**Kick-off: vertical CNC router for full sheets**

Small workshops and home builders want to cut full plywood sheets but have no floor for a flat machine. We will offer them a vertical cable-driven CNC router: the cutting head hangs on two driven lines in front of the sheet and follows a job sent by the user's computer. Plan for 1,000 machines a year.

**Work**
- Sheets of 2438 x 1219 mm, 12 to 18 mm thick, cut right through and out to every edge.
- At least 80 mm of depth travel, for bits of different lengths.
- Feed of 900 mm/min. Cutting force of 20 N in any direction along the sheet.
- Cut position within 1 mm over the sheet after calibration.

**Fits**
- A bought trim router: 1.25 hp, 120 V, 7 A, 1.5 kg, 6.35 mm collet, barrel 69 mm. Similar routers run from 68 to 70 mm.
- The user's extractor hose, 46 mm outside.
- One 120 V, 15 A outlet, with at most 950 W drawn.

**Space and handling**
- At most 3500 mm wide, 2200 mm high and 1400 mm deep. Hose and cords may lie on the floor beyond that.
- It stands free on a level floor, since many buyers rent. A push of 100 N at the top, from front or back, must not tip it.
- One person hangs the complete head: 15 kg at most.

**Safety and environment**
- Dry indoor workshop with wood dust.
- An emergency stop that cuts router and drives, 600 to 1000 mm above the floor, reached from the front and never covered by the head. No restart by itself after a power cut. The head must not drop when power goes.

**Making it**
We have joinery, machining, sheet-metal and assembly benches, and regular suppliers for castings, mouldings, profiles, springs, gears, welded frames, circuit boards, standard drive parts and finishing.

## Design

**What the hanging head asks of its lines**

I start with the head, because its weight sets everything else. Router, depth drive, base and ballast come to an estimated 11.5 kg. The sheet has to lean, or nothing presses the head against it. At 15 degrees the head presses with 11.5 x 9.81 x sin 15 = 29 N and hangs with 11.5 x 9.81 x cos 15 = 109 N. At 25 degrees it would press with 48 N, but the top beam would move back by about 250 mm. With the same feet and struts the frame would then be about 1470 mm deep, past the 1400 mm limit. I take 15.

The two drive axes stand 2998 mm apart and 361 mm above the sheet's top edge. The worst pull comes with the bit at the top centre, where each line rises only 13.2 degrees: 109 / (2 sin 13.2) = 240 N. In a lower corner the far line carries only 21 N.

Each line must pay out from 455 to 3145 mm. A wire rope on a drum as small as my sprocket would need over 40 turns side by side, and its line would wander along the drum. Roller chain meshes link by link and keeps one plane. ANSI 25 chain breaks at 3.5 kN, nine times the drives' peak of 390 N.

A sprocket of 10 teeth has a pitch radius of 10.3 mm and feeds 63.5 mm a turn. The 240 N then need 2.5 N m, and a 12 V worm gearmotor rated at 3 N m gives 290 N. At 16 rpm it feeds 1016 mm/min. The worm should lock itself, so that the head stays up without a brake. At peak pull the sprocket's overhang bends the 8 mm shaft to about 170 MPa. The gearbox's own bushes carry that load, and their life has to be tested.

The spare chain can't hang free: there is more of it than the machine is high. It runs inward along the beam, round an idler and back to a nail, so the idler moves only half as far as the chain. One long spring draws both idlers together with about 6 to 18 N. Each slack run gets half of that, always less than the head's own pull.

**Both chains must point at the bit**

The simple way is to pin each chain to the base. If a pin sits 130 mm from the bit and the head turns by one degree, the pin shifts by 130 x sin 1 = 2.3 mm. Toward the sheet's corners more than a millimetre of that lies along the chain, and the 1 mm target is gone. Instead I put a steel ring round the bit, 105 mm in inner radius. Each chain ends in a folded carriage with two V-groove bearings that run on the ring's inner edge. The pull then aims at the bit however the head turns. The ring is an arc of 240 degrees, and its open bottom leaves room for the depth unit.

Height matters as much. On a 15 degree lean, each millimetre between chain plane and centre of mass moves the contact force by 1 / tan 15 = 3.7 mm. Ring and sprockets therefore lie 80 mm above the work, level with the estimated centre of mass. Slotted L-brackets let the user reset the ring for another router.

The base is a painted MDF disc, 457 mm across and 16 mm thick, with rounded edges to slide over joints. Two bricks of 1.8 kg, bolted on below the bit, keep it upright and, while it isn't cutting, keep its weight on the sheet at the top edge. A covered channel in the disc leads dust to the hose.

**Depth**

Two 200 mm rails of 20 x 20 profile on the disc carry a frame of 20 x 40 profile. Standard ball bushings run on two 8 mm rods. With 176 mm between supports, 50 N at mid-span bends the pair by less than 0.1 mm. A Tr8 screw with 8 mm lead, belted to run at twice the speed of its geared motor, gives 150 N at 12 mm/s. That is far more than is useful, since a plunge above 29 N lifts the head off the work.

The clamp is bored to 71 mm, and its loose jaw closes on barrels down to 67.5 mm. Clamp, jaw and nut block are milled from aluminium.

**A frame of studs**

The loads are small. Near a top corner the chain pulls the beam's 500 mm overhang down with about 100 N, which makes 50 N m, or 1.0 MPa in a 38 x 89 mm stud. Steel would bring strength that nothing uses. Spruce is sawn and drilled in jigs and goes together with screws. Two leaning legs and three bearers carry the backing. Two plumb posts behind them carry the beam and the top bearer on four identical folded mounts, whose crowns lean 15 degrees. Struts 1000 mm long and feet 1220 mm long make it stand free.

Below the sheet a skirt as thick as backing and work together carries the disc when it cuts the lower edge. A 15 x 6 mm ramp leads the disc up from a 12 mm sheet that is not packed out. The lower edge stands 350 mm up, so the bricks clear the floor by about 90 mm, and by 60 mm where the head tilts in the lower corners. Over the feet, 89 mm high, an upright head has only about 4.5 mm left, and a turn of two degrees makes a brick strike. The sheet must stand higher or the feet be lower in front.

At 1,000 machines a year the sheet-steel pieces are laser-cut and, where needed, folded. They need no stamping dies, and slots and hole patterns stay easy to change.

**Power, cables and stop**

An 8 A adapter feeds three motor bridges limited to 7.2 A in all, and a bought controller with a shield of our own. Two motor cables run behind the canvas. The third, the router cord and the hose hang from the head in floor loops. A no-volt release switch with a latching stop feeds both router and adapter. It sits on an arm to the right, its button about 20 mm outside the furthest reach of the bricks at that height.

**Assembly and service**

The timber frame goes up first, then the beam with its drives, then the controller. The head is built on a bench, hung on the sheet and pinned to the chains with two cotters. The same cotters release it. The backing is a wear part held by twelve screws. The packing boards wear too, since a through cut runs into them and can part the 1 mm board.

**Against the brief**

- Sheet size: reach met, since the chains serve all four corners; cutting along the side edges is missed. The head's weight falls on the edge itself there, and 20 N at the bit shifts it 20 x 80 / 29 = 55 mm off the sheet. Flush strips 230 mm wide must carry the disc beside sheet and skirt, and how the frame holds them has to be worked out. At the top edge an upward cut with 9 N of friction moves the weight up by (20 + 9) x 80 / 29 = 80 mm; the ballast that still keeps it on the sheet must be worked out too.
- Through cut: met at 18 mm; the bit reaches 20.5 mm below the face, and the backing's screws lie 18 + 5 = 23 mm below it. With a bare 12 mm sheet the end stop would not keep the bit off those screws, and near the lower edge the skirt would lift the disc by up to 6 mm. So three full-size packing boards of 1, 2 and 3 mm must come with the machine. Behind the sheet, alone or together, they bring any thickness from 12 mm up to within 0.5 mm of flush, and the stop still clears the screws by 2 mm.
- Depth travel: met, 97 mm for 80.
- Feed: met, 1016 mm/min for 900, even along a chain.
- Cutting force: missed in places. At the top centre an upward cut with 9 N of friction needs (109 + 20 + 9) / (2 sin 13.2) = 302 N, above the rated 290 but below the peak. In the lower corners 20 N toward the middle uses up the far chain's whole tension. Raising the beam by 100 mm would cut the static top pull to 190 N. It must go up, at some loss of access and with new posts, chains and upper mounts: the upward cut then needs 138 / (2 sin 16.7) = 240 N. In the lower corners, drives 200 mm further out would lean the near chain by 16.3 degrees, 76.5 from the far one, and still leave that only (109 sin 16.3 - 20 - 9) / sin 76.5 = 1.6 N. Will less force do there?
- Position within 1 mm: missed where the cut slackens the far chain, elsewhere to be tested. One encoder count is 63.5 / 8148 = 0.008 mm; chain, timber and calibration will decide.
- Router and hose: met; the clamp takes 67.5 to 71 mm for barrels of 68 to 70, and the elbow's socket is 46 mm like the hose.
- Power: not shown yet, 840 + 5.2 x 12 / 0.85 = 913 W at the motors' rated currents, taking 85 percent for the adapter. With every motor at its limit it is 944 W of 950, a thin margin that is to be measured.
- Size: met, 3154 wide (about 3180 with the head in the lower left corner), 1916 high (1916 + 100 cos 15 = 2013 with the higher beam) and 1224 deep, within 3500, 2200 and 1400.
- Tipping: met. The centre of gravity lies near the middle of the feet, so 790 N x 0.57 m = 450 N m stands against 190, or 201 with the higher beam.
- Head mass: met, about 11.5 kg of 15.
- Stop: met, button 790 mm up, between 600 and 1000. After a power cut only the separate start button switches router and drives on again.
- Holding without power: to be tested; the worms must hold 240 N x 10.3 mm = 2.5 N m, and the depth screw's 8 mm lead can run back.
- Dust: to be tested; chains, rods and screw are open. Each drive sprocket needs a cover: its chain can crush a finger with 390 N. The cover's shape has to be worked out, since it must clear the chain's whole swing and still keep fingers from where the chain runs in.

Other weak spots: in the lower corners the near carriage meets the ring's top support and turns the head by about 8 degrees. At the side edges half the disc has nothing beneath it until the strips are there, and its balance on them needs a test. There are no limit switches, so the controller's software must keep the bit over the sheet, and with it each chain within 455 to 3145 mm. The spring's hooks see an estimated 1000 MPa at full stretch, and their fatigue life is still to be calculated.

**Open points**

The model that follows still lacks these, and each holds up its release:
- support beside the sheet
- guards on the sprockets
- room between bricks and feet
- ballast for upward cuts at the top edge
- the three packing boards for thin sheets
- the higher beam, whose posts, chains, spring and upper mounts have to be worked out together
- an answer on the lower corners

design.py (build123d, millimetres) builds the pieces and their assembly, and ends with product, the parts list, where each made piece names the folder of its shop programs. Its other words: bodies: what moves as one, the first standing still; joins: how the copies of a body hold; joints: a tree, each at 0 in the pose drawn; after: joints that move first; holds_by: the pair that keeps a setting, or hand, or load; stops: copies that meet at the end of a range; loops: pins that close a linkage; couples: gears, screws, belts and cables; springs: their two ends; cables: drawn only; order: each copy with the way it comes from, and how far; show: about six seconds of the product at work; along: threaded on before the wire is fixed; in_place: wound, tied or threaded where it sits; yearly: how many are made in a year; spec: the ratings, loads, sizes and flows of such a product; drives: what moves each axis; tools: tool points with their payload; unit: two parts of one bought reducer or screw. Part 1 of 4:

FILE: design.py
from math import acos, asin, atan2, cos, degrees, hypot, radians, sin, sqrt, tan

from build123d import *


SIDES = (-1, 1)
UP = (Align.CENTER, Align.CENTER, Align.MIN)
DOWN = (Align.CENTER, Align.CENTER, Align.MAX)
CLEAR = {3: 3.4, 4: 4.5, 5: 5.5, 6: 6.6}
PITCH = {3: 0.5, 4: 0.7, 5: 0.8, 6: 1.0, 8: 1.25}
RAIL_HEAD_D, BAR_HEAD_D = 11.2, 13.4  # countersunk M5 and M6
PLATE_T, BEND_R = 3, 3
THIN_T, THIN_R = 2, 1


def polar(r, angle, about=(0, 0)):
    return about[0] + r * cos(radians(angle)), about[1] + r * sin(radians(angle))


# Canvas: u to the right, v up the slope, w out of the work; its origin is the middle of the sheet's lower edge.
LEAN, SILL = 15, 350
SHEET_L, SHEET_H, SHEET_T = 2438, 1219, 18
BACKING_T = 15
CANVAS_T = BACKING_T + SHEET_T
CANVAS = Location((0, 0, SILL), (90 - LEAN, 0, 0))
SKIRT_H = 184
SKIRT_RAMP = (15, 6)  # it leads the sled from a sheet of 12 onto the skirt; thinner work is packed out flush
SKIRT_SCREW_V = (-46, -160)
BACKING_SCREW_V = (100, 550, 1000)
BACKING_SINK_D = 20  # the heads of the backing's screws lie 5 deep, and the bit cuts 2.5 into it at most
SHEET_SCREWS = [(-372, 1118), (-372, 981), (-383, 256), (-1160, 60), (1160, 60), (-1160, 1160), (1160, 1160)]

# The work: a nest of lamp ribs and four notched discs have been cut from it.
BIT_D, BIT_L, BIT_OUT = 6.35, 51, 29
RIB_TOP, RIB_BOTTOM = 1005, 495
RIB_STEPS_V = (RIB_TOP, 883, 798, 712, 625, RIB_BOTTOM)
RIB_LEFT_U = (-694, -730, -770, -813, -846)
RIB_RIGHT_U = (838, 809, 769, 729, 700)
RIB_UPPER = [(-490, RIB_TOP, 250), (-112, 728, 100), (72, RIB_TOP, 110)]  # corner and its radius
RIB_LOWER = [(140, RIB_BOTTOM, 110), (-50, 215, 115), (-440, RIB_BOTTOM, 250)]
NOTCHES = 12
HUB_AT, HUB_R, HUB_NOTCH = (880, 330), 258, (40, 52)
CAPS_AT, CAP_R, CAP_NOTCH = [(-975, 826), (958, 747), (357, 261)], 78, (14, 10)
WORK_CORNER_R = 3.2

# Timber frame of 2 x 4
WOOD_T, WOOD_W = 38, 89
PILOT_D, SINK_D = 3.8, 10
SCREW_PAIR = (-20, 20)
FOOT_X, FOOT_FRONT, FOOT_L = 1101, -400, 1220
LEG_X, LEG_L = FOOT_X - WOOD_T, 1545  # cut square, it stands on its rear edge
POST_X, POST_Z, POST_L = LEG_X - (WOOD_T + WOOD_W) / 2, 130, 1770  # lower end
BLOCK_L, BLOCK_SCREW_Z = 400, (190, 270, 350)  # an upright block joins each post to its foot
STRUT_LEAN, STRUT_L, STRUT_CROSS = 20, 1000, 920
TIE_L, TIE_Z = 2 * POST_X + WOOD_W, 1150
BEAM_L, BEAM_V = 3048, 1505
LEDGE_B, LEDGE_T, LEDGE_SCREW_U = 25, 15, range(-1160, 1161, 580)  # spring, idlers and slack chains lie on it when they sag

# Three bearers between the legs carry the backing: the top one lies flat on the lower stud mounts, the middle one stands on edge,
# and the bottom one lies flat behind the joint of backing and skirt and holds the two flush
BEARER_L, TOP_V, MIDDLE_V = 2 * LEG_X - WOOD_T, SHEET_H - WOOD_W / 2, 460
BEARER_SCREW_U, JOINT_SCREW_V, TOP_PAIR = (-550, 550), 22, (-10, 10)

# The stop switch faces the user beside the canvas, on an arm behind the middle bearer, so far out that neither disc nor brick ever covers its button
STOP_U, STOP_SCREWS, ARM_FROM, ARM_L, ARM_SCREW_U = 1540, (-62, 62), 800, 830, (840, 930)

# Cable clips on the backs of the beam, the tie and the middle bearer take the pull off the plugs
CABLE_D, LEAD_D, CLIP_B, CLIP_T, CLIP_OFF, CLIP_PILOT = 6, 4, 10, 1.2, 9, 2.5
BEAM_CLIP_U, BEAM_CLIP_V, BEAM_CLIP_SLANT, TIE_CLIP_X, LEAD_CLIPS = 1310, 22, 35, 330, [(-135, -5), (-135, 15)]

# Stud mounts: the same hat section stands canvas and beam off the plumb posts.
MOUNT_B, MOUNT_H, MOUNT_OFF, MOUNT_TAB, MOUNT_HOLE = 55, 84, 70, 46, 72
CANVAS_MOUNT = (0, TOP_V, -CANVAS_T - WOOD_T)
MOUNT_Y = (CANVAS * Pos(CANVAS_MOUNT)).position.Y
POST_Y = MOUNT_Y + MOUNT_OFF + WOOD_T / 2
BEAM_BACK = BEAM_V * tan(radians(LEAN)) - MOUNT_Y / cos(radians(LEAN))
BEAM_FACE = BEAM_BACK + WOOD_T
MOUNT_Z = [(CANVAS * Pos(p)).position.Z for p in (CANVAS_MOUNT, (0, BEAM_V, BEAM_BACK))]
LEG_W = -CANVAS_T - WOOD_W / 2
LEG_V = -(SILL + (LEG_W - WOOD_W / 2) * sin(radians(LEAN))) / cos(radians(LEAN))
LEG_CROSS = WOOD_W / 2 * (1 - sin(radians(LEAN))) / cos(radians(LEAN))
LEG_Y = (CANVAS * Pos(0, LEG_V + LEG_CROSS, LEG_W)).position.Y
STRUT_Y = POST_Y + STRUT_CROSS * sin(radians(STRUT_LEAN))
STRUT_FOOT_Y = STRUT_Y - WOOD_W / 2 * tan(radians(STRUT_LEAN))
STRUT_Z = STRUT_CROSS * cos(radians(STRUT_LEAN))
FOOT_SCREWS = [(LEG_Y + y, 0) for y in SCREW_PAIR] + [(y, z) for y in (POST_Y, STRUT_FOOT_Y) for z in SCREW_PAIR]

# Chain drives: ANSI 25 chain on sprockets of 10 teeth
CHAIN_P, CHAIN_L, CHAIN_W = 6.35, 3350, 80  # the chains pull level with the sled's centre of mass, so that it lies flat
BUSH_D, PIN_D, LINK_GAP, LINK_T, PIN_L = 3.3, 2.3, 3.18, 0.76, 7.4
TEETH, TOOTH_B, IDLER_T, TIP_R, SEAT_R = 10, 2.8, 2.5, 11.7, 1.7
SEAT_ANGLE, FLANK_R = 120, 6  # tooth gap to ISO 606 for chain 04C (ANSI 25)
TAPER_R, TAPER, NECK_R, BORE_CHAMFER = 8.7, 0.6, 0.5, 0.3
PITCH_R = CHAIN_P / 2 / sin(radians(180 / TEETH))
SPROCKET_BORE, NECK_D, NECK_L, HUB_D, HUB_L, GRUB_Z = 8, 13, 5, 16, 14, -9.5
MOTOR_U, MOTOR_V = 1499, 1580
GEARBOX_L, GEARBOX_H, GEARBOX_T, GEARBOX_NOSE = 52, 40, 32, 22
CAN_D, CAN_L, ENCODER_L = 31, 58, 16
MOTOR_HOLES = [(x, y) for x in (-16, 16) for y in (-12, 12)]
PLUG, Z_PLUG = (15.6, 4.2, 12), (11.8, 3.4, 12)  # JST XH and PH, six ways, with the sleeve over their wires
PLUG_IN, PLUG_KEY, PLUG_TIGHT = 6, 6, 0.02
BOSS_D, SHAFT_FLAT, SHAFT_L = 14, 3.5, 26.5
BRACKET_B, BRACKET_TOP, BRACKET_DROP, BRACKET_HOOD = 50, 23.5, 100, 30
GUIDE_U, GUIDE_D, GUIDE_BORE, GUIDE_L = 18, 8, 4.3, 27.5  # it stands 0.8 off the links on the sprocket, which must rise by 3 to jump a tooth
BRACKET_SCREWS = [(x, y) for x in (-10, 10) for y in (-46, -85)]
TAIL_U = 1340
IDLER_V, TAIL_V, TAIL_LINKS, TAIL_SPACER = BEAM_V + 3, BEAM_V - 11, 5, 8
SLACK_W = BEAM_FACE + TAIL_SPACER + LINK_GAP / 2 + LINK_T  # idlers and tails lie in one plane; the runs to the sled cross in front of it
LINK_WIRE, LINK_L, LINK_B, IDLER_BORE = 3.5, 29, 10, 6
SPRING_D, SPRING_WIRE, SPRING_FREE = 11, 1, 720  # it is stretched to 900 at the top centre and to 1735 in a lower corner
SPRING_TENSION = 3.2  # N, wound into its close coils
CHAIN_SHORT, CHAIN_LONG = 455, 3145  # to the near upper and the far lower corner of the sheet

# Sled: origin at the bit on the face of the work, z out of the work
BIT_AT, SLED_TURN = (-700, 312), 4
DISC_D, DISC_T, DISC_EDGE = 457, 16, 6
BIT_HOLE_D, CHANNEL_B, CHANNEL_L, CHANNEL_DEPTH, CHANNEL_R = 76, 50, 160, 12, 8
COVER_D, COVER_B, COVER_T, COVER_PLAY = 93, 62, 3, 0.3
EAR_Y, EAR_SPAN, EAR_B, EAR_SCREW = -100, 88, 16, 36  # two ears take the cover's screws
COLLET_HOLE_D, PORT_D, PORT_Y = 25, 32, -168
HANG_D, HANG_Y = 16, 185
TINY_PILOT, TINY_DEPTH = 2.1, 14.5
RING_IN, RING_OUT, RING_ARC = 105, 120, 240
TAB_R, TAB_H, TAB_BOLTS, RELIEF = 124, 35, (14, 28), 3
RING_TOP = CHAIN_W + PLATE_T / 2
STAND_B, STAND_H, STAND_FOOT, STAND_CORNER = 42, 115, 27, 5
SLOT_X, STAND_SLOTS = 12.5, ((14, 52), (62, 108))
FACE_PCD, FACE_SLOT = 31, (26.4, 12.4)  # the six-hole face of a 37 mm gearmotor, whose boss of 12 stands 7 off centre
FACE_HOLES = [polar(FACE_PCD / 2, 30 + 60 * k) for k in range(6)]
SUPPORTS = [(90, 0), (90 + RING_ARC / 2, -STAND_B / 2), (90 - RING_ARC / 2, STAND_B / 2)]  # bearing of each tab, and its shift along the ring
STANDS = [Rot(0, 0, a) * Pos(TAB_R, shift, DISC_T) for a, shift in SUPPORTS]

# Ring carriages: x from the bit toward the chain
ROLLER_D, ROLLER_B, ROLLER_BORE, GROOVE_R, GROOVE_FLAT, GROOVE_MOUTH = 30, 14, 10, 12, 2, 11
ROLLER_Y, WASHER_T = 17, 2
ROLLER_R = RING_IN - 0.05 - GROOVE_R - (PLATE_T - GROOVE_FLAT) * (ROLLER_D / 2 - GROOVE_R) / (GROOVE_MOUTH - GROOVE_FLAT)
ROLLER_X = sqrt(ROLLER_R**2 - ROLLER_Y**2)
CARRIAGE_GAP = ROLLER_B + 2 * WASHER_T
FOLD_X, NECK_B, LOBE_R, LOBE_BLEND = 138, 35, 12, 10
NOTCH_X, NOTCH_Y, NOTCH_B = 124.5, 13.3, 6
CHAIN_HOLE, SHOULDER_HOLE, THREAD_HOLE = (7, 8.6), 10.5, 8.5
CARRIAGE_SWING = (18, 92)  # degrees from the top support
# The chain runs straight through the fold. Its cotter passes between the last two bushes and lies flat behind the fold,
# so it spans only the hole: 450 MPa at the drive's peak.
COTTER_D, END_LINKS = 2.5, 31
COTTER_X = FOLD_X - THIN_T - COTTER_D / 2
LAST_BUSH_X = COTTER_X - (COTTER_D + BUSH_D) / 2
CHAIN_END = [(LAST_BUSH_X + k * CHAIN_P, 0) for k in range(END_LINKS, -1, -1)]

# Z unit: profiles of the 20 series, with 6 mm slots for T-nuts
CELL, CORE_D, PROFILE_R = 20, 4.2, 1.5
SLOT_LIP, SLOT_DEPTH = 1.8, 6.1
SLOT_SIDE = [(0, 3.1), (SLOT_LIP, 3.1), (SLOT_LIP, 5.5), (3.44, 5.5), (SLOT_DEPTH, 2.84)]  # depth, half width
VOID_SIDE = [(2.84, 6.1), (6.24, 2.7), (8.2, 2.7)]
RAIL_X, RAIL_L, RAIL_BOLTS_Y, RAIL_SINK = 85, 200, (-25, -76, -127, -178), 1.5
RAIL_TOP = DISC_T + CELL
COLUMN_H, CROSS_L, CROSS_THREAD, END_CAP_T = 210, 2 * RAIL_X - CELL, 15, 3
TOWER_TOP = RAIL_TOP + COLUMN_H
CROSS_Z = (RAIL_TOP + CELL / 2, TOWER_TOP - CELL / 2)
CORNER_L, CORNER_HOLE = 28, 18
CLAMP_BORE, CLAMP_B, CLAMP_T, CLAMP_BACK, CLAMP_ARM, CLAMP_MOUTH = 71, 90, 22, 50, 37, 52
JAW_GAP, JAW_T, JAW_R, JAW_SCREW_X, CLAMP_SCREWS_X, CLAMP_THREAD, CLAMP_EDGE = 4, 9, 3, 36, (-24, -8, 8, 24), 11, 0.5
BARREL_D = 69  # trim router of 1.25 hp; the jaw grips barrels from 71 down to 67.5
CLAMP_Y = (CLAMP_BORE - BARREL_D) / 2  # clamp and jaw each stand so far past the router's axis, and 2 of the jaw's gap is left
SLIDE_B, SLIDE_L = 136, 79
BUSH_B, BUSH_L, BUSH_H, BUSH_HOLES = 34, 30, 22, (24, 18)  # SC8UU
BUSH_Z = (SLIDE_L - BUSH_L) / 2
SK_B, SK_T, SK_H, SK_AXIS, SK_HOLES, SK_FOOT, SK_NECK, SK_SCREW = 42, 14, 32.8, 20, 32, 6, 18, 8.3  # SK8
KP_B, KP_T, KP_AXIS, KP_HOLES, KP_FOOT, KP_COLLAR = 55, 13, 15, 42, 5, 8.5  # KP08
ROD_D, ROD_L, ROD_X, ROD_CHAMFER = 8, 220, 50, 0.5
SLIDE_FACE = CLAMP_Y - CLAMP_BACK
SLIDE_Y = SLIDE_FACE - PLATE_T
ROD_Y = SLIDE_Y - BUSH_H / 2
TOWER_Y = ROD_Y - SK_AXIS
SCREW_Y, SCREW_D, SCREW_L, SCREW_LEAD = TOWER_Y + KP_AXIS, 8, 230, 8  # Tr8 x 8, lead
NUT_BLOCK_B, NUT_BLOCK_L, NUT_BLOCK_BACK, NUT_BLOCK_Z, NUT_BLOCK_HOLES = 34, 26, 13, 25, (24, 14)
NUT_D, NUT_PCD, NUT_FLANGE, NUT_THREAD = 10.2, 16, 3.5, 8
NUT_HOLES = [polar(NUT_PCD / 2, 45 + 90 * k) for k in range(4)]
Z_TRAVEL = CROSS_Z[1] - CROSS_Z[0] - SK_T - SLIDE_L
Z_SET = 27  # the slide stands so far above its lower stop
SLIDE_Z = CROSS_Z[0] + (SK_T + SLIDE_L) / 2 + Z_SET
BELT_P, BELT_B, BELT_T, BELT_TOOTH, BELT_CENTRES = 5.08, 9.5, 1, 1.27, 96.2  # 106XL037
PULLEY_TEETH = (10, 20)
PULLEY_R = [n * BELT_P / radians(360) - 0.25 for n in PULLEY_TEETH]
Z_BOSS_D, Z_BOSS_L = 12, 6
PULLEY_HUB, PULLEY_FACE, PULLEY_Z = 7, 11, TOWER_TOP + Z_BOSS_L + 1
Z_SHAFT_Y, Z_SHAFT_D, Z_SHAFT_FLAT, Z_OFFSET = SCREW_Y - BELT_CENTRES, 6, 2.5, 7
Z_GEARBOX_D, Z_GEARBOX_L, Z_CAN_D, Z_CAN_L = 37, 27, 33, 42
Z_MOTOR_Y = Z_SHAFT_Y - Z_OFFSET
CABLE_TIE_B, CABLE_TIE_DROP, CABLE_TIE_TURN, CABLE_TIE_R = 3.6, 63, 130, (CABLE_D + Z_CAN_D) / 2  # it holds the cable to the motor's can
CABLE_TIE_TAIL = 50
Z_PLATE_L, Z_PLATE_SLOT, Z_SLOT_X = TOWER_Y - Z_MOTOR_Y - 1, (46, 82), 15.5  # a key reaches the bolts beside the belt

# Router: z from the end of the collet nut
BARREL_Z, ROUTER_GRIP, HEAD_Z, ROUTER_L, HEAD_R = 30, 84, 150, 220, 42
COLLET = (4.5, 3.6, BIT_L - BIT_OUT)  # radius at the mouth and at the root, length
CORD_Z, CORD_TURN, GUARD_FROM, GUARD_TO = 184, -20, 54, 135

# Ballast and dust hose
BRICK_L, BRICK_B, BRICK_T, BRICK_R, BRICK_SPLAY = 190, 90, 57, 172, 49
BAR_R, BAR_L, BAR_B, BAR_BOLT, BAR_BOLT_L, BAR_SINK, WAVE_T = 200, 140, 28, 54, 110, 1, 0.5
BRICKS = [Rot(0, 0, -90 + s * BRICK_SPLAY) for s in SIDES]
BRICK_BOLTS = [(p * Pos(BAR_R, s * BAR_BOLT)).position for p in BRICKS for s in SIDES]
ELBOW_D, ELBOW_RISE, ELBOW_BEND, SOCKET_D, SOCKET_FROM, SOCKET_L, HOSE_D = 48, 45, 26, 56, 26, 26, 46
SPIGOT_D, SPIGOT_L, SPIGOT_WALL = PORT_D - 0.4, 4, 2  # it stands in the cover's port and takes the pull of the hose
SADDLE_Y, SADDLE_B, SADDLE_L, SADDLE_SPAN, SADDLE_SCREW = -203, 20, 100, 56, 40
SADDLE_PILOTS_Y = (-138, SADDLE_Y)  # one place for thin hoses, one for thick
SADDLE_H = ELBOW_RISE - SOCKET_D / 2
STRAP_B, STRAP_T, STRAP_X, STRAP_SLOT = 12, 1, 13, 6

# Controller: x and y from the corner of the Arduino Due, z from the rail that carries the case
DUE_L, DUE_B, BOARD_T = 101.6, 53.3, 1.6
DUE_HOLES = [(13.97, 2.54), (66.04, 7.62), (66.04, 35.56), (96.52, 2.54)]  # Arduino Mega and Due pattern
HEADERS, HEADER_P, HEADER_PINS, HEADER_H = [(27.94, 2.54), (45.72, 50.8), (68.58, 50.8), (23.876, 50.8)], 2.54, 8, 8.5  # Arduino shield sockets
DUE_JACK_AT, DUE_JACK = (-1.9, 3.2), (13.3, 8.9, 11)  # the Due's own barrel jack, which the shield passes over
CASE_T, CASE_R, CASE_X, CASE_Y, CASE_H, CASE_WALL = 1, 1, (-4, 110), (-22, 58), 38, 16
CASE_SCREWS, LID_SCREWS_X, LID_SCREW_Z = [(35, 18), (85, 18)], (10, 96), 9
DUE_Z, STACK_H = 8, 12
SHIELD_Z, SHIELD_Y = DUE_Z + BOARD_T + STACK_H, -21
SOCKETS_X, JACK_X, JACK_Y, JACK_Z, USB_Y = (24, 51, 78), -1, 22, 5, 38
JACK_PIN_X, JACK_PEG = JACK_X + 12, (-9, 0)  # barrel jack PJ-063AH
JACK_LUGS = [(0, 0, 3, 90), (-6, 0, 2.3, 90), (-7, -4.5, 2.5, 0), (-7, 4.5, 2.5, 0)]  # place, length and turn of each slot
VENTS_X, VENT = range(23, 90, 10), (30, 3)
BRIDGE_Y, BRIDGE, SINK, SINK_FINS = 14, (4.4, 5, 1.2), (9, 9, 5), 5  # a bridge chip loses 2 W at its limit
CONTROLLER_X = 50
TIE_BACK = POST_Y + 1.5 * WOOD_T
ADAPTER_AT, WALL_PLUG_AT, COMPUTER_PLUG_AT = (-330, 760), (-1200, 845), (800, 390)
USB_X, SUPPLY_PLUG_L, MAINS_PLUG = -1, 22, (26, 18, 28)
MICRO_B, USB_A = ((6.85, 1.8, 5), (10.6, 7, 18)), ((12, 4.5, 12), (16, 8, 30))  # shell and grip of the USB plugs


def chain_to(side, at):
    """Bearing and length of the chain from the bit to where it meets its sprocket."""
    du, dv = side * MOTOR_U - at[0], MOTOR_V - at[1]
    return degrees(atan2(dv, du) - side * asin(PITCH_R / hypot(du, dv))), sqrt(du**2 + dv**2 - PITCH_R**2)


BEARING = {s: chain_to(s, BIT_AT)[0] for s in SIDES}
PAID_OUT = {s: chain_to(s, BIT_AT)[1] for s in SIDES}
WRAPPED = 2 * TEETH * CHAIN_P / 2 - LAST_BUSH_X
IDLER_U = {s: s * (MOTOR_U + TAIL_U - (CHAIN_L - WRAPPED - PAID_OUT[s])) / 2 for s in SIDES}
LINK_SEAT = IDLER_BORE / 2 - 0.2
LINK_REACH = LINK_SEAT + LINK_L - SPRING_WIRE - 0.2  # idler's centre to the spring's hook in its quick link
SPRING_L = round(IDLER_U[1] - IDLER_U[-1] - 2 * LINK_REACH, 1)


# ---------------------------------------------------------------- sketches that several pieces share
def strip(points, thickness, radius):
    """Section of a folded strip, from the corners of its middle line."""
    with BuildSketch() as section:
        with BuildLine():
            FilletPolyline(*points, radius=radius + thickness / 2)
        trace(line_width=thickness)
    return section.sketch


def gearmotor_face():
    with BuildSketch() as face:
        SlotOverall(*FACE_SLOT)
        with Locations(*FACE_HOLES):
            Circle(CLEAR[3] / 2)
    return face.sketch


def keyhole(diameter, width, blend):
    with BuildSketch() as shape:
        Circle(diameter / 2)
        with Locations((0, -CHANNEL_L / 2)):
            SlotCenterToCenter(CHANNEL_L, width, rotation=90)
        fillet([v for v in shape.vertices() if -diameter / 2 < v.Y < -1], blend)
    return shape.sketch


def cover_outline(play=0):
    """The seat in the disc, or with play the cover that lies in it."""
    half = COVER_B / 2 - play
    with BuildSketch() as shape:
        add(keyhole(COVER_D - 2 * play, 2 * half, CHANNEL_R + play))
        with Locations((0, EAR_Y)):
            SlotOverall(EAR_SPAN - 2 * play, EAR_B - 2 * play)
        fillet([v for v in shape.vertices() if abs(abs(v.X) - half) < 0.01 and abs(v.Y - EAR_Y) < EAR_B], 3 + play)
    return shape.sketch


def t_slot_profile(cells):
    """20 x 20 or 20 x 40, long side along y."""
    slot = [(-d, b) for d, b in SLOT_SIDE] + [(-d, -b) for d, b in SLOT_SIDE[::-1]]
    cores = [CELL * (k - (cells - 1) / 2) for k in range(cells)]
    mouths = [Location((s * CELL / 2, y), 90 - 90 * s) for s in SIDES for y in cores] + [Location((0, s * cells * CELL / 2), 90 * s) for s in SIDES]
    with BuildSketch() as section:
        RectangleRounded(CELL, cells * CELL, PROFILE_R)
        with Locations(*mouths):
            Polygon(*slot, align=None, mode=Mode.SUBTRACT)
        with Locations(*[(0, y) for y in cores]):
            Circle(CORE_D / 2, mode=Mode.SUBTRACT)
        if cells == 2:
            half = [(x, -y) for x, y in VOID_SIDE] + VOID_SIDE[::-1]
            Polygon(*half, *[(-x, -y) for x, y in half], align=None, mode=Mode.SUBTRACT)
    return section.sketch


def taut_loop(small, large, centres):
    """What a band encloses round two circles: the small one at the origin, the large one toward -y."""
    splay = degrees(asin((large - small) / centres))
    a, b = polar(small, splay), polar(large, splay, (0, -centres))
    with BuildSketch() as inside:
        with BuildLine():
            Line(a, b)
            ThreePointArc(b, (0, -centres - large), (-b[0], b[1]))
            Line((-b[0], b[1]), (-a[0], a[1]))
            ThreePointArc((-a[0], a[1]), (0, small), a)
        make_face()
    return inside.sketch


def sprocket_outline():
    """Each flank leaves its seat on a tangent and leans back from the bush's way, so that the chain runs off freely."""
    seats = [polar(PITCH_R, 360 * k / TEETH) for k in range(TEETH)]
    toward = (180 - SEAT_ANGLE / 2, 180 + SEAT_ANGLE / 2 + 360 / TEETH)  # from two neighbouring seats to the tooth between them
    with BuildSketch() as tooth:
        Circle(TIP_R)
        for seat, angle in zip(seats, toward):
            with Locations(polar(SEAT_R + FLANK_R, angle, seat)):
                Circle(FLANK_R, mode=Mode.INTERSECT)
    with BuildSketch() as outline:
        Circle(hypot(*polar(SEAT_R, toward[0], seats[0])))
        with Locations(*seats):
            Circle(SEAT_R, mode=Mode.SUBTRACT)
        with PolarLocations(0, TEETH):
            add(tooth.sketch)
    return outline.sketch


def cut_outs():
    """What has been routed out of the work."""
    rows = list(zip(RIB_STEPS_V, RIB_STEPS_V[1:]))
    right = [(u, v) for u, row in zip(RIB_RIGHT_U, rows) for v in row]
    left = [(u, v) for u, row in zip(RIB_LEFT_U, rows) for v in row]
    with BuildSketch() as holes:
        for centres, radius, notch in (([HUB_AT], HUB_R, HUB_NOTCH), (CAPS_AT, CAP_R, CAP_NOTCH)):
            with Locations(*centres):
                Circle(radius)
                with PolarLocations(radius, NOTCHES):
                    Rectangle(2 * notch[1], notch[0], mode=Mode.SUBTRACT)
        corners = [p[:2] for p in RIB_UPPER] + right + [p[:2] for p in RIB_LOWER] + left[::-1]
        Polygon(*corners[::-1], align=None)
        waves = {(u, v): r for u, v, r in RIB_UPPER + RIB_LOWER}
        fillet([v for v in holes.vertices() if (round(v.X), round(v.Y)) not in waves], WORK_CORNER_R)
        for corner, radius in waves.items():
            fillet(holes.vertices().sort_by_distance(corner)[0], radius)
    return holes.sketch


def facing(point, way, across=None):
    """A place whose z points along way."""
    return Location(Plane(origin=point, x_dir=across, z_dir=way))


X, Y, Z = Vector(1, 0, 0), Vector(0, 1, 0), Vector(0, 0, 1)
OVER = Rot(180, 0, 0)


# ---------------------------------------------------------------- frame
# Each timber lists its holes as (mouth, outward direction, diameter, depth, countersink).
def drill(holes):
    for mouth, way, diameter, depth, sink in holes:
        with Locations(facing(mouth, way)):
            Cylinder(diameter / 2, depth, align=DOWN, mode=Mode.SUBTRACT)
            if sink:
                Cone(diameter / 2, sink / 2, (sink - diameter) / 2, align=DOWN, mode=Mode.SUBTRACT)


def slanted(along, off, angle):
    """Where a screw lies on a leaning timber: off a point along its middle line, at an angle to that line."""
    return along + off * cos(radians(angle)), off * sin(radians(angle))


HALF_T, HALF_W = WOOD_T / 2, WOOD_W / 2
FOOT_HOLES = [((y - FOOT_FRONT, z, HALF_T), Z, CLEAR[5], WOOD_T, SINK_D) for y, z in FOOT_SCREWS]
BLOCK_HOLES = [((HALF_W + z, 0, HALF_T), Z, PILOT_D, WOOD_T, 0) for z in SCREW_PAIR] + [((z, 0, HALF_T), Z, CLEAR[5], WOOD_T, SINK_D) for z in BLOCK_SCREW_Z]
# Either leg serves on either side, so the holes for the bearers' screws are countersunk in both faces.
BEARER_ENDS = [(TOP_V + v, HALF_W - HALF_T) for v in TOP_PAIR] + [(MIDDLE_V, w) for w in SCREW_PAIR] + [(v, HALF_W - HALF_T) for v in SCREW_PAIR]
LEG_SINKS = {s: [((v - LEG_V, w, s * HALF_T), s * Z, CLEAR[5], WOOD_T, SINK_D) for v, w in BEARER_ENDS] for s in SIDES}
LEG_HOLES = [((*slanted(LEG_CROSS, y, LEAN - 90), HALF_T), Z, PILOT_D, WOOD_T, 0) for y in SCREW_PAIR] + [
    ((v - LEG_V, HALF_W, 0), Y, PILOT_D, WOOD_T, 0) for v in SKIRT_SCREW_V + BACKING_SCREW_V] + [
    ((MIDDLE_V + v - LEG_V, -HALF_W, 0), -Y, PILOT_D, WOOD_T, 0) for v in SCREW_PAIR] + LEG_SINKS[-1] + LEG_SINKS[1]
STRUT_HOLES = {s: [((*slanted(HALF_W / cos(radians(STRUT_LEAN)), z, -STRUT_LEAN), HALF_T), Z, PILOT_D, WOOD_T, 0) for z in SCREW_PAIR] + [
    ((*slanted(STRUT_CROSS, z, -STRUT_LEAN), s * HALF_T), s * Z, CLEAR[5], WOOD_T, SINK_D) for z in SCREW_PAIR] for s in SIDES}
POST_HOLES = [((z - POST_Z, HALF_W, 0), Y, PILOT_D, WOOD_T, 0) for z in (*BLOCK_SCREW_Z, *[STRUT_Z + dz for dz in SCREW_PAIR])] + [
    ((z + s * d - POST_Z, 0, HALF_T), Z, PILOT_D, WOOD_T, 0) for rows, d in (([TIE_Z], SCREW_PAIR[1]), (MOUNT_Z, MOUNT_HOLE)) for z in rows for s in SIDES]
TIE_HOLES = [((s * POST_X, y, HALF_T), Z, CLEAR[5], WOOD_T, SINK_D) for s in SIDES for y in SCREW_PAIR]
CASE_ORIGIN = (-CONTROLLER_X, -CASE_SCREWS[0][1])
UPPER_TIE_HOLES = TIE_HOLES + [((*p, HALF_T), Z, CLIP_PILOT, 20, 0) for p in [(CASE_ORIGIN[0] + x, 0) for x, _ in CASE_SCREWS] + [(s * TIE_CLIP_X, 0) for s in SIDES] + LEAD_CLIPS]
MOUNT_PILOTS = [((s * POST_X, y, -HALF_T), -Z, PILOT_D, 32, 0) for s in SIDES for y in SCREW_PAIR]
END_PILOTS = {pair: [((s * BEARER_L / 2, y, 0), s * X, PILOT_D, WOOD_T, 0) for s in SIDES for y in pair] for pair in (TOP_PAIR, SCREW_PAIR)}
TOP_BEARER_HOLES = END_PILOTS[TOP_PAIR] + MOUNT_PILOTS + [((u, 0, HALF_T), Z, PILOT_D, WOOD_T, 0) for u in BEARER_SCREW_U]
MIDDLE_BEARER_HOLES = END_PILOTS[SCREW_PAIR] + [((u, HALF_W, 0), Y, PILOT_D, WOOD_T, 0) for u in BEARER_SCREW_U] + [
    ((u, -HALF_W, 0), -Y, PILOT_D, WOOD_T, 0) for u in ARM_SCREW_U] + [((0, -HALF_W, 0), -Y, CLIP_PILOT, 20, 0)]
BOTTOM_BEARER_HOLES = END_PILOTS[SCREW_PAIR] + [((u, JOINT_SCREW_V, HALF_T), Z, PILOT_D, WOOD_T, 0) for u in BEARER_SCREW_U] + [
    ((u, -JOINT_SCREW_V, -HALF_T), -Z, CLEAR[5], WOOD_T, SINK_D) for u in BEARER_SCREW_U]
ARM_HOLES = [((u - ARM_FROM, v, -HALF_T), -Z, CLEAR[5], WOOD_T, SINK_D) for u, v in [(u, 0) for u in ARM_SCREW_U] + [(LEG_X, v) for v in SCREW_PAIR]] + [
    ((STOP_U + x - ARM_FROM, 0, HALF_T), Z, CLIP_PILOT, 20, 0) for x in STOP_SCREWS]
SKIRT_SECTION = [(-SKIRT_H, -CANVAS_T), (0, -CANVAS_T), (0, -SKIRT_RAMP[1]), (-SKIRT_RAMP[0], 0), (-SKIRT_H, 0)]
SKIRT_HOLES = [((s * LEG_X, v, 0), Z, CLEAR[5], CANVAS_T, SINK_D) for s in SIDES for v in SKIRT_SCREW_V] + [
    ((u, -JOINT_SCREW_V, -CANVAS_T), -Z, PILOT_D, 24, 0) for u in BEARER_SCREW_U]
BACKING_SCREWS = [(s * LEG_X, v - SHEET_H / 2) for s in SIDES for v in BACKING_SCREW_V] + [(u, v - SHEET_H / 2) for u in BEARER_SCREW_U for v in (JOINT_SCREW_V, MIDDLE_V, TOP_V)]
BACKING_HOLES = [((*p, BACKING_T / 2), Z, CLEAR[5], BACKING_T, BACKING_SINK_D) for p in BACKING_SCREWS] + [
    ((u, v - SHEET_H / 2, BACKING_T / 2), Z, 2.7, BACKING_T, 0) for u, v in SHEET_SCREWS]
SHEET_HOLES = [((u, v, 0), Z, CLEAR[4], SHEET_T, 9) for u, v in SHEET_SCREWS]
LEDGE_Y, LEDGE_SINK_D = LEDGE_B / 2 - HALF_W, 8
LEDGE_HOLES = [((u, 0, LEDGE_T / 2), Z, CLEAR[4], LEDGE_T, LEDGE_SINK_D) for u in LEDGE_SCREW_U]
BEAM_HOLES = MOUNT_PILOTS + [((s * BEAM_CLIP_U, BEAM_CLIP_V, -HALF_T), -Z, CLIP_PILOT, 20, 0) for s in SIDES] + [
    ((s * MOTOR_U + x, MOTOR_V + y - BEAM_V, HALF_T), Z, PILOT_D, 32, 0) for s in SIDES for x, y in BRACKET_SCREWS] + [
    ((u, LEDGE_Y, HALF_T), Z, 2.7, 27, 0) for u in LEDGE_SCREW_U]


def board(length, width, thickness, holes):
    with BuildPart() as timber:
        Box(length, width, thickness)
        drill(holes)
    return timber.part


def stud(length, mitre, holes):
    """A 2 x 4 along x from 0, its first end cut at an angle."""
    run = HALF_W * tan(radians(mitre))
    with BuildPart() as timber:
        with BuildSketch():
            Polygon((-run, -HALF_W), (length, -HALF_W), (length, HALF_W), (run, HALF_W), align=None)
        extrude(amount=HALF_T, both=True)
        drill(holes)
    return timber.part


def make_foot():
    return stud(FOOT_L, 0, FOOT_HOLES)


def make_block():
    return stud(BLOCK_L, 0, BLOCK_HOLES)


def make_leg():
    return stud(LEG_L, 0, LEG_HOLES)


def make_left_strut():
    return stud(STRUT_L, STRUT_LEAN, STRUT_HOLES[-1])


def make_right_strut():
    return stud(STRUT_L, STRUT_LEAN, STRUT_HOLES[1])


def make_post():
    return stud(POST_L, 0, POST_HOLES)


def make_upper_tie():
    return board(TIE_L, WOOD_W, WOOD_T, UPPER_TIE_HOLES)


def make_top_bearer():
    return board(BEARER_L, WOOD_W, WOOD_T, TOP_BEARER_HOLES)


def make_middle_bearer():
    return board(BEARER_L, WOOD_W, WOOD_T, MIDDLE_BEARER_HOLES)


def make_bottom_bearer():
    return board(BEARER_L, WOOD_W, WOOD_T, BOTTOM_BEARER_HOLES)


def make_stop_arm():
    return stud(ARM_L, 0, ARM_HOLES)


def make_beam():
    return board(BEAM_L, WOOD_W, WOOD_T, BEAM_HOLES)


def make_ledge():
    return board(SHEET_L, LEDGE_B, LEDGE_T, LEDGE_HOLES)


def make_skirt():
    """Origin as the canvas's: the work stands on its upper edge."""
    with BuildPart() as skirt:
        with BuildSketch(Plane.YZ):
            Polygon(*SKIRT_SECTION, align=None)
        extrude(amount=SHEET_L / 2, both=True)
        drill(SKIRT_HOLES)
    return skirt.part


def make_backing():
    return board(SHEET_L, SHEET_H, BACKING_T, BACKING_HOLES)


def make_work_sheet():
    with BuildPart() as sheet:
        Box(SHEET_L, SHEET_H, SHEET_T, align=(Align.CENTER, Align.MIN, Align.MAX))
        extrude(cut_outs(), amount=SHEET_T, dir=-Z, mode=Mode.SUBTRACT)
        drill(SHEET_HOLES)
    return sheet.part


MOUNT_FACE = Pos(0, 0, MOUNT_OFF) * Rot(-LEAN, 0, 0)


def make_stud_mount():
    """Hat section on z = 0; its crown leans like the canvas."""
    half, foot = (MOUNT_H - PLATE_T) / 2, PLATE_T / 2
    crown, rise = MOUNT_OFF - foot / cos(radians(LEAN)), half * tan(radians(LEAN))
    end = MOUNT_H / 2 + MOUNT_TAB
    section = strip([(-end, foot), (-half, foot), (-half, crown + rise), (half, crown - rise), (half, foot), (end, foot)], PLATE_T, BEND_R)
    with BuildPart() as mount:
        extrude(Plane.YZ * section, amount=MOUNT_B / 2, both=True)
        fillet([e for e in mount.edges().filter_by(Axis.Z) if abs(e.center().Y) > end - 0.1], STAND_CORNER)
        with Locations(*[(0, s * MOUNT_HOLE, PLATE_T) for s in SIDES], *[MOUNT_FACE * Pos(0, y) for y in SCREW_PAIR]):
            Cylinder(CLEAR[5] / 2, PLATE_T, align=DOWN, mode=Mode.SUBTRACT)
    return mount.part


# ---------------------------------------------------------------- chain drives
GUIDE_TAPS = [(s * GUIDE_U, 0, PLATE_T) for s in SIDES]  # the guide takes the outer one


def folded_bracket():
    """Origin on the sprocket's axis, z = 0 on the face of the beam; the hood stiffens it over the gearbox."""
    mid = PLATE_T / 2
    section = strip([(-BRACKET_DROP, mid), (BRACKET_TOP + mid, mid), (BRACKET_TOP + mid, -BRACKET_HOOD)], PLATE_T, BEND_R)
    with BuildPart() as bracket:
        extrude(Plane.YZ * section, amount=BRACKET_B / 2, both=True)
        fillet(bracket.edges().filter_by(Axis.Z).group_by(Axis.Y)[0] + bracket.edges().filter_by(Axis.Y).group_by(Axis.Z)[0], STAND_CORNER)
        with BuildSketch():
            Circle(BOSS_D / 2 + 0.3)
            with Locations(*MOTOR_HOLES):
                Circle(CLEAR[4] / 2)
            with Locations(*BRACKET_SCREWS):
                Circle(CLEAR[5] / 2)
        extrude(amount=PLATE_T, mode=Mode.SUBTRACT)
    return bracket.part


def make_motor_bracket():
    with BuildPart() as bracket:
        add(folded_bracket())
        with Locations(*GUIDE_TAPS):
            Hole(2, PLATE_T)
    return bracket.part


def make_worm_gearbox():
    """Bought gearmotor: z = 0 on its mounting face, the can toward +x."""
    tail = GEARBOX_L - GEARBOX_NOSE
    with BuildPart() as case:
        with BuildSketch():
            with Locations((tail - GEARBOX_L / 2, 0)):
                RectangleRounded(GEARBOX_L, GEARBOX_H, 3)
        extrude(amount=-GEARBOX_T)
        Cylinder(BOSS_D / 2, PLATE_T, align=UP)
        with BuildSketch(Plane.YZ.offset(tail)):
            with Locations((0, -GEARBOX_T / 2)):
                Circle(CAN_D / 2)
        extrude(amount=CAN_L)
        fillet(case.edges().group_by(Axis.X)[-1], 1.5)
        with Locations((0, 0, PLATE_T)):
            Cylinder(SPROCKET_BORE / 2 + 0.02, PLATE_T + 26, align=DOWN, mode=Mode.SUBTRACT)
        with Locations(*MOTOR_HOLES):
            Cylinder(2, 9, align=DOWN, mode=Mode.SUBTRACT)
    return case.part


def make_worm_shaft():
    with BuildPart() as shaft:
        with Locations((0, 0, SHAFT_L)):
            Cylinder(SPROCKET_BORE / 2 - 0.01, SHAFT_L + 25.9, align=DOWN)
        chamfer(shaft.edges().group_by(Axis.Z)[-1], 0.5)
        with Locations((SHAFT_FLAT, 0, 8)):
            Box(2, SPROCKET_BORE, SHAFT_L, align=(Align.MIN, Align.CENTER, Align.MIN), mode=Mode.SUBTRACT)
    return shaft.part


def encoder_cap(diameter, plug):
    """Cap over the Hall encoder, along z from the can's end, with the pocket of its six-pin socket."""
    with BuildPart() as cap:
        Cylinder(diameter / 2, ENCODER_L, align=UP)
        fillet(cap.edges().group_by(Axis.Z)[-1], 2)
        with Locations((0, 0, ENCODER_L)):
            Box(*plug[:2], PLUG_IN, align=DOWN, mode=Mode.SUBTRACT)
            with Locations((0, plug[1] / 2)):
                Box(PLUG_KEY, 1.6, PLUG_IN, align=DOWN, mode=Mode.SUBTRACT)
    return cap.part


def make_worm_encoder():
    return encoder_cap(CAN_D + 1, PLUG)


def keyed_plug(size):
    """z = 0 at the mouth of its socket; the rib keys it."""
    with BuildPart() as plug:
        with Locations((0, 0, -PLUG_IN)):
            Box(size[0] + 2 * PLUG_TIGHT, *size[1:], align=UP)
            with Locations((0, size[1] / 2)):
                Box(PLUG_KEY, 1.6, size[2], align=UP)
        chamfer(plug.edges().filter_by(Axis.Y).group_by(Axis.Z)[0].filter_by(lambda e: e.length > 2), 0.4)
    return plug.part


def make_drive_sprocket():
    """z = 0 in the middle of the teeth."""
    top = TOOTH_B / 2
    with BuildPart() as sprocket:
        extrude(sprocket_outline(), amount=top, both=True)
        with BuildSketch(Plane.XZ):
            Polygon((TAPER_R, top), (2 * TIP_R - TAPER_R, top - 2 * TAPER), (2 * TIP_R - TAPER_R, top), align=None)
            mirror(about=Plane.XZ)
        revolve(mode=Mode.SUBTRACT)
        Cylinder(NECK_D / 2, NECK_L, align=DOWN)
        with Locations((0, 0, -NECK_L)):
            Cylinder(HUB_D / 2, HUB_L - NECK_L, align=DOWN)
        fillet(sprocket.edges().filter_by(GeomType.CIRCLE).filter_by(lambda e: abs(e.radius - NECK_D / 2) < 0.01), NECK_R)
        Hole(SPROCKET_BORE / 2)
        chamfer(sprocket.edges().filter_by(GeomType.CIRCLE).filter_by(lambda e: abs(e.radius - SPROCKET_BORE / 2) < 0.01), BORE_CHAMFER)
        with Locations(facing((0, 0, GRUB_Z), X)):
            Cylinder(2, HUB_D, align=UP, mode=Mode.SUBTRACT)
    return sprocket.part


def make_idler_sprocket():
    with BuildPart() as sprocket:
        extrude(sprocket_outline(), amount=IDLER_T / 2, both=True)
        Hole(IDLER_BORE / 2)
    return sprocket.part


def make_chain_guide():
    with BuildPart() as guide:
        Cylinder(GUIDE_D / 2, GUIDE_L, align=UP)
        Hole(GUIDE_BORE / 2)
    return guide.part


def roller_chain(pins, in_mesh=0, open_end=True):
    """Links through these pins, the last link an inner one."""
    with BuildPart() as chain:
        for first, radius, z in ((0, 2.9, LINK_GAP / 2), (1, 2.55, LINK_GAP / 2 + LINK_T)):
            with BuildSketch(Plane.XY.offset(z)):
                for a, b in list(zip(pins[::-1], pins[-2::-1]))[first::2]:
                    with Locations(Location((Vector(a) + Vector(b)) / 2, degrees(atan2(b[1] - a[1], b[0] - a[0])))):
                        Rectangle(CHAIN_P, 1.45 * radius)
                    with Locations(a, b):
                        Circle(radius)
            extrude(amount=LINK_T)
        with Locations(*[(*p, LINK_GAP / 2) for p in pins[:-1]]):
            Cylinder(PIN_D / 2, (PIN_L - LINK_GAP) / 2, align=UP)
        mirror(about=Plane.XY)
        with Locations(*pins[in_mesh:]):  # the bushes between a sprocket's teeth are left out
            Cylinder(BUSH_D / 2, LINK_GAP)
        if open_end:
            with Locations(pins[-1]):
                Hole(PIN_D / 2)
    return chain.part


WRAP_PINS = [polar(PITCH_R, -90 + 360 * k / TEETH) for k in (3, 2, 1, 0)] + [(-k * CHAIN_P, -PITCH_R) for k in (1, 2)]


def make_chain_wrap():
    """The links that lie on a drive sprocket; the run to the sled leaves toward -x."""
    return roller_chain(WRAP_PINS, len(WRAP_PINS) - 1, False)


def make_chain_end():
    """The links that end in a carriage's fold."""
    return roller_chain(CHAIN_END)


def make_chain_tail():
    return roller_chain([(-k * CHAIN_P, 0) for k in range(TAIL_LINKS, -1, -1)])


def make_quick_link():
    """In the plane xz, its gate toward the beam; the inside of one end lies at the origin."""
    with BuildPart() as link:
        with BuildSketch(Plane.XZ, mode=Mode.PRIVATE) as loop:
            with Locations((LINK_L / 2, 0)):
                SlotOverall(LINK_L + LINK_WIRE, LINK_B + LINK_WIRE)
        path = loop.sketch.wire()
        with BuildSketch(Plane(path @ 0, z_dir=path % 0)):
            Circle(LINK_WIRE / 2)
        sweep(path=path)
        with BuildSketch(Plane.YZ.offset(LINK_L / 2)):
            with Locations((0, -(LINK_B + LINK_WIRE) / 2)):
                RegularPolygon(3, 6, major_radius=False)
        extrude(amount=6, both=True)
    return link.part


def make_spring():
    hook = (SPRING_D - SPRING_WIRE) / 2
    with BuildPart() as spring:
        with Locations((0, 0, SPRING_L / 2)):
            Cylinder(SPRING_D / 2, SPRING_L - 1.2 * SPRING_D)
        Hole(SPRING_D / 2 - SPRING_WIRE)
        with Locations(*[facing((0, 0, z), Y) for z in (SPRING_D / 2, SPRING_L - SPRING_D / 2)]):
            Torus(hook, SPRING_WIRE / 2 - 0.01)
    return spring.part


# ---------------------------------------------------------------- sled
STAND_SCREWS = [stand * Pos(STAND_FOOT + x, y, PLATE_T) for stand in STANDS for x, y in FACE_HOLES]
COVER_SCREWS = [(s * EAR_SCREW, EAR_Y) for s in SIDES]
DISC_PILOTS = [(p.position.X, p.position.Y) for p in STAND_SCREWS] + [(s * SADDLE_SCREW, y) for s in SIDES for y in SADDLE_PILOTS_Y] + COVER_SCREWS
RAIL_BOLTS = [(s * RAIL_X, y) for s in SIDES for y in RAIL_BOLTS_Y]


def make_disc():
    with BuildPart() as disc:
        Cylinder(DISC_D / 2, DISC_T, align=UP)
        fillet(disc.edges().filter_by(GeomType.CIRCLE), DISC_EDGE)
        top = Plane.XY.offset(DISC_T)
        extrude(top * cover_outline(), amount=COVER_T, dir=-Z, mode=Mode.SUBTRACT)
        extrude(top * keyhole(BIT_HOLE_D, CHANNEL_B, CHANNEL_R), amount=CHANNEL_DEPTH, dir=-Z, mode=Mode.SUBTRACT)
        Hole(BIT_HOLE_D / 2)
        with Locations((0, HANG_Y)):
            Hole(HANG_D / 2)
        with Locations(*[(*p, DISC_T) for p in DISC_PILOTS]):
            Cylinder(TINY_PILOT / 2, TINY_DEPTH, align=DOWN, mode=Mode.SUBTRACT)
        # The bolt heads are sunk below the face that slides on the work
        for places, size, head, sink in ((RAIL_BOLTS, 5, RAIL_HEAD_D, RAIL_SINK), (BRICK_BOLTS, 6, BAR_HEAD_D, BAR_SINK)):
            with Locations(*places):
                Hole(CLEAR[size] / 2)
                Cylinder(head / 2, sink, align=UP, mode=Mode.SUBTRACT)
                with Locations((0, 0, sink)):
                    Cone(head / 2, size / 2, (head - size) / 2, align=UP, mode=Mode.SUBTRACT)
    return disc.part


def make_dust_cover():
    with BuildPart() as cover:
        extrude(cover_outline(COVER_PLAY), amount=COVER_T)
        Hole(COLLET_HOLE_D / 2)
        with Locations((0, PORT_Y)):
            Hole(PORT_D / 2)
        with Locations(*COVER_SCREWS):
            Hole(CLEAR[3] / 2)
    return cover.part


def make_l_bracket():
    """The tall side stands on x = 0, and the foot points away from the ring."""
    mid = PLATE_T / 2
    section = strip([(mid, STAND_H), (mid, mid), (STAND_FOOT, mid)], PLATE_T, BEND_R)
    with BuildPart() as bracket:
        extrude(Plane.XZ * section, amount=STAND_B / 2, both=True)
        with Locations((STAND_FOOT, 0)):
            Cylinder(STAND_B / 2, PLATE_T, align=UP)
        fillet(bracket.edges().filter_by(Axis.X).group_by(Axis.Z)[-1], STAND_CORNER)
        extrude(Pos(STAND_FOOT, 0) * gearmotor_face(), amount=PLATE_T, mode=Mode.SUBTRACT)
        with BuildSketch(Plane.YZ):
            for low, high in STAND_SLOTS:
                with Locations(*[(s * SLOT_X, (low + high) / 2) for s in SIDES]):
                    SlotCenterToCenter(high - low, CLEAR[3], rotation=90)
        extrude(amount=PLATE_T, mode=Mode.SUBTRACT)
    return bracket.part

def make_ring():
    """z = 0 on its upper face; three tabs fold down."""
    mid, root = TAB_R - PLATE_T / 2, TAB_R - PLATE_T - BEND_R
    tabs = [Rot(0, 0, a) * Pos(0, shift) for a, shift in SUPPORTS]
    section = strip([(RING_IN + 4, -PLATE_T / 2), (mid, -PLATE_T / 2), (mid, -TAB_H)], PLATE_T, BEND_R)
    with BuildPart() as tab:
        extrude(Plane.XZ * section, amount=STAND_B / 2, both=True)
        fillet(tab.edges().filter_by(Axis.X).group_by(Axis.Z)[0], 3)
        with BuildSketch(Plane.YZ.offset(TAB_R)):
            with Locations(*[(s * SLOT_X, -sum(TAB_BOLTS) / 2) for s in SIDES]):
                SlotCenterToCenter(TAB_BOLTS[1] - TAB_BOLTS[0], CLEAR[3], rotation=90)
        extrude(amount=-PLATE_T, mode=Mode.SUBTRACT)
    with BuildPart() as ring:
        with BuildSketch():
            Circle(RING_OUT)
            Circle(RING_IN, mode=Mode.SUBTRACT)
            Polygon((0, 0), polar(DISC_D, SUPPORTS[1][0]), polar(DISC_D, SUPPORTS[2][0]), align=None, mode=Mode.SUBTRACT)
            with Locations(*[p * Pos(root, 0) for p in tabs]):
                Rectangle(RELIEF, STAND_B, align=(Align.MIN, Align.CENTER), mode=Mode.SUBTRACT)
            with Locations(*[tabs[0] * Pos(root + 1, s * (STAND_B + RELIEF) / 2) for s in SIDES]):
                Rectangle(2 * RELIEF, RELIEF, mode=Mode.SUBTRACT)
        extrude(amount=-PLATE_T)
        with Locations(*tabs):
            add(tab.part)
    return ring.part


def make_carriage():
    """A U over the ring, z = 0 in the ring's plane; the shoulders pass its upper leg, the threads its lower one."""
    mid = (CARRIAGE_GAP + THIN_T) / 2
    section = strip([(ROLLER_X - LOBE_R, mid), (FOLD_X - THIN_T / 2, mid), (FOLD_X - THIN_T / 2, -mid), (ROLLER_X - LOBE_R, -mid)], THIN_T, THIN_R)
    with BuildSketch() as outline:
        with Locations((ROLLER_X - 6, 0)):
            Rectangle(FOLD_X - ROLLER_X + 7, NECK_B, align=(Align.MIN, Align.CENTER))
        with Locations(*[(ROLLER_X, s * ROLLER_Y) for s in SIDES]):
            Circle(LOBE_R)
        fillet([v for v in outline.vertices() if v.X < ROLLER_X - 1], 4)
        fillet([v for v in outline.vertices() if ROLLER_X < v.X < FOLD_X and abs(abs(v.Y) - NECK_B / 2) < 0.01], LOBE_BLEND)
        with Locations(*[(NOTCH_X, s * (NOTCH_Y + NOTCH_B)) for s in SIDES]):
            SlotOverall(2 * NOTCH_B, NOTCH_B, rotation=90, mode=Mode.SUBTRACT)
    with BuildPart() as carriage:
        extrude(Plane.XZ * section, amount=ROLLER_Y + LOBE_R + 1, both=True)
        extrude(outline.sketch, amount=CARRIAGE_GAP, both=True, mode=Mode.INTERSECT)
        with Locations(*[(ROLLER_X, s * ROLLER_Y) for s in SIDES]):
            Cylinder(SHOULDER_HOLE / 2, CARRIAGE_GAP, align=UP, mode=Mode.SUBTRACT)
            Hole(THREAD_HOLE / 2)
        with BuildSketch(Plane.YZ.offset(FOLD_X)):
            RectangleRounded(*CHAIN_HOLE, 0.5)
        extrude(amount=-THIN_T, mode=Mode.SUBTRACT)
    return carriage.part


def make_roller_tyre():
    """Outer ring of a V-groove bearing."""
    half, r = ROLLER_B / 2 - 0.5, ROLLER_D / 2
    side = [(10.03, 2.03), (8.03, 2.03), (8.03, half - 0.5), (12, half - 0.5), (12, half), (r, half), (r, GROOVE_MOUTH / 2), (GROOVE_R, GROOVE_FLAT / 2)]
    with BuildPart() as tyre:
        with BuildSketch(Plane.XZ):
            Polygon(*side, *[(x, -z) for x, z in side[::-1]], align=None)
        revolve()
    return tyre.part


def make_roller_hub():
    with BuildPart() as hub:
        Cylinder(8, ROLLER_B)
        Cylinder(10, 4)
        Hole(ROLLER_BORE / 2)
    return hub.part


def make_shoulder_bolt():
    """ISO 7379, shoulder 10 x 20, M8."""
    shoulder = CARRIAGE_GAP + THIN_T
    with BuildPart() as bolt:
        Cylinder(8, 7, align=UP)
        chamfer(bolt.edges().group_by(Axis.Z)[-1], 0.8)
        Cylinder(ROLLER_BORE / 2 - 0.015, shoulder, align=DOWN)
        Cylinder(4, shoulder + 13, align=DOWN)
        chamfer(bolt.edges().group_by(Axis.Z)[0], 0.8)
        hex_socket(7, 5, 4)
    return bolt.part


def make_cotter():
    """Hairpin cotter: its straight leg is the z axis, and its waved leg springs over the chain's plates."""
    eye, waist, hug = (6, 26), COTTER_D + 0.4, (COTTER_D + LINK_GAP) / 2 + 2 * LINK_T
    with BuildPart() as cotter:
        with BuildLine(Plane.XZ) as wire:
            Line((0, -15), (0, eye[1]))
            arc_end = polar(eye[0], -45, eye)
            ThreePointArc((0, eye[1]), polar(eye[0], 67.5, eye), arc_end)
            FilletPolyline(arc_end, (waist, arc_end[1] - (arc_end[0] - waist)), (hug, 2.8), (hug, -2.8), (waist + 0.2, -5.5), (6, -14), radius=1.5)
        with BuildSketch(Plane.XY.offset(-15)):
            Circle(COTTER_D / 2)
        sweep(path=wire.wire())
    return cotter.part


def make_brick():
    with BuildPart() as brick:
        Box(BRICK_L, BRICK_B, BRICK_T, align=(Align.MIN, Align.CENTER, Align.MIN))
        chamfer(brick.edges(), 2)
    return brick.part


def make_brick_bar():
    with BuildPart() as bar:
        with BuildSketch():
            RectangleRounded(BAR_B, BAR_L, 11)
            with Locations(*[(0, s * BAR_BOLT) for s in SIDES]):
                Circle(CLEAR[6] / 2, mode=Mode.SUBTRACT)
        extrude(amount=PLATE_T)
    return bar.part


def make_hose_elbow():
    """Bought elbow: its spigot stands in the dust port, and its socket points down the sled."""
    with BuildPart() as elbow:
        with BuildLine(Plane.YZ) as way:
            FilletPolyline((0, 0), (0, ELBOW_RISE), (-SOCKET_FROM - 1, ELBOW_RISE), radius=ELBOW_BEND)
        with BuildSketch():
            Circle(ELBOW_D / 2)
            Circle(ELBOW_D / 2 - 2.5, mode=Mode.SUBTRACT)
        sweep(path=way.wire())
        with BuildSketch(Plane.XZ.offset(SOCKET_FROM)):
            with Locations((0, ELBOW_RISE)):
                Circle(SOCKET_D / 2)
                Circle(HOSE_D / 2, mode=Mode.SUBTRACT)
        extrude(amount=SOCKET_L)
        Cylinder(ELBOW_D / 2 - 1, SPIGOT_WALL, align=UP)
        Cylinder(SPIGOT_D / 2, SPIGOT_L, align=DOWN)
        chamfer(elbow.edges().group_by(Axis.Z)[0], 0.5)
        with Locations((0, 0, SPIGOT_WALL)):
            Cylinder(SPIGOT_D / 2 - SPIGOT_WALL, SPIGOT_WALL + SPIGOT_L, align=DOWN, mode=Mode.SUBTRACT)
    return elbow.part


def make_hose_bracket():
    mid, wall = THIN_T / 2, (SADDLE_SPAN - THIN_T) / 2
    half = [(wall, SADDLE_H - mid), (wall, mid), (SADDLE_L / 2, mid)]
    section = strip([(-x, z) for x, z in half[::-1]] + half, THIN_T, THIN_R)
    with BuildPart() as bracket:
        extrude(Plane.XZ * section, amount=SADDLE_B / 2, both=True)
        fillet([e for e in bracket.edges().filter_by(Axis.Z) if abs(e.center().X) > SADDLE_L / 2 - 0.1], STAND_CORNER)
        with BuildSketch():
            with Locations(*[(s * SADDLE_SCREW, 0) for s in SIDES]):
                Circle(CLEAR[3] / 2)
            with Locations(*[(s * (STRAP_X + STRAP_SLOT / 2 - 0.3), 0) for s in SIDES]):
                RectangleRounded(STRAP_SLOT, STRAP_B + 1, 0.4)
        extrude(amount=SADDLE_H, mode=Mode.SUBTRACT)
    return bracket.part


def make_hose_strap():
    """Round the elbow's socket and under the bracket's crown; origin on the socket's axis."""
    low, r = -SOCKET_D / 2 - THIN_T, SOCKET_D / 2
    touch = degrees(atan2(low, STRAP_X) + acos(r / hypot(STRAP_X, low)))
    x, y = polar(r, touch)
    with BuildSketch() as inside:
        with BuildLine():
            Polyline((-x, y), (-STRAP_X, low), (STRAP_X, low), (x, y))
            ThreePointArc((x, y), (0, r), (-x, y))
        make_face()
    with BuildPart() as strap:
        with BuildSketch(Plane.XZ):
            offset(inside.sketch, STRAP_T)
            add(inside.sketch, mode=Mode.SUBTRACT)
        extrude(amount=STRAP_B / 2, both=True)
    return strap.part


def make_cable_tie():
    """Origin on the cable, the can of the Z motor toward -y."""
    inside = taut_loop(CABLE_D / 2, Z_CAN_D / 2, CABLE_TIE_R)
    with BuildPart() as tie:
        with BuildSketch():
            offset(inside, STRAP_T)
            with Locations((0, CABLE_D / 2)):
                Rectangle(5, 4.5, align=(Align.CENTER, Align.MIN))
            with Locations((0, CABLE_D / 2 + 2)):
                Rectangle(CABLE_TIE_TAIL, STRAP_T, align=(Align.MIN, Align.MIN))
            add(inside, mode=Mode.SUBTRACT)
        extrude(amount=CABLE_TIE_B / 2, both=True)
    return tie.part


# ---------------------------------------------------------------- Z unit
CORES = (-CELL / 2, CELL / 2)
COLUMN_BOLTS = [(y, z - RAIL_TOP) for y in CORES for z in CROSS_Z]
COLUMN_SINK_D = 9


def make_rail():
    with BuildPart() as rail:
        extrude(t_slot_profile(1), amount=RAIL_L)
    return rail.part


def make_column():
    """The heads of the crosspieces' screws sink into the slots of its +x face."""
    with BuildPart() as column:
        extrude(t_slot_profile(2), amount=COLUMN_H)
        with Locations(*[facing((CELL / 2, y, z), X) for y, z in COLUMN_BOLTS]):
            CounterBoreHole(CLEAR[5] / 2, COLUMN_SINK_D / 2, SLOT_DEPTH, CELL)
    return column.part
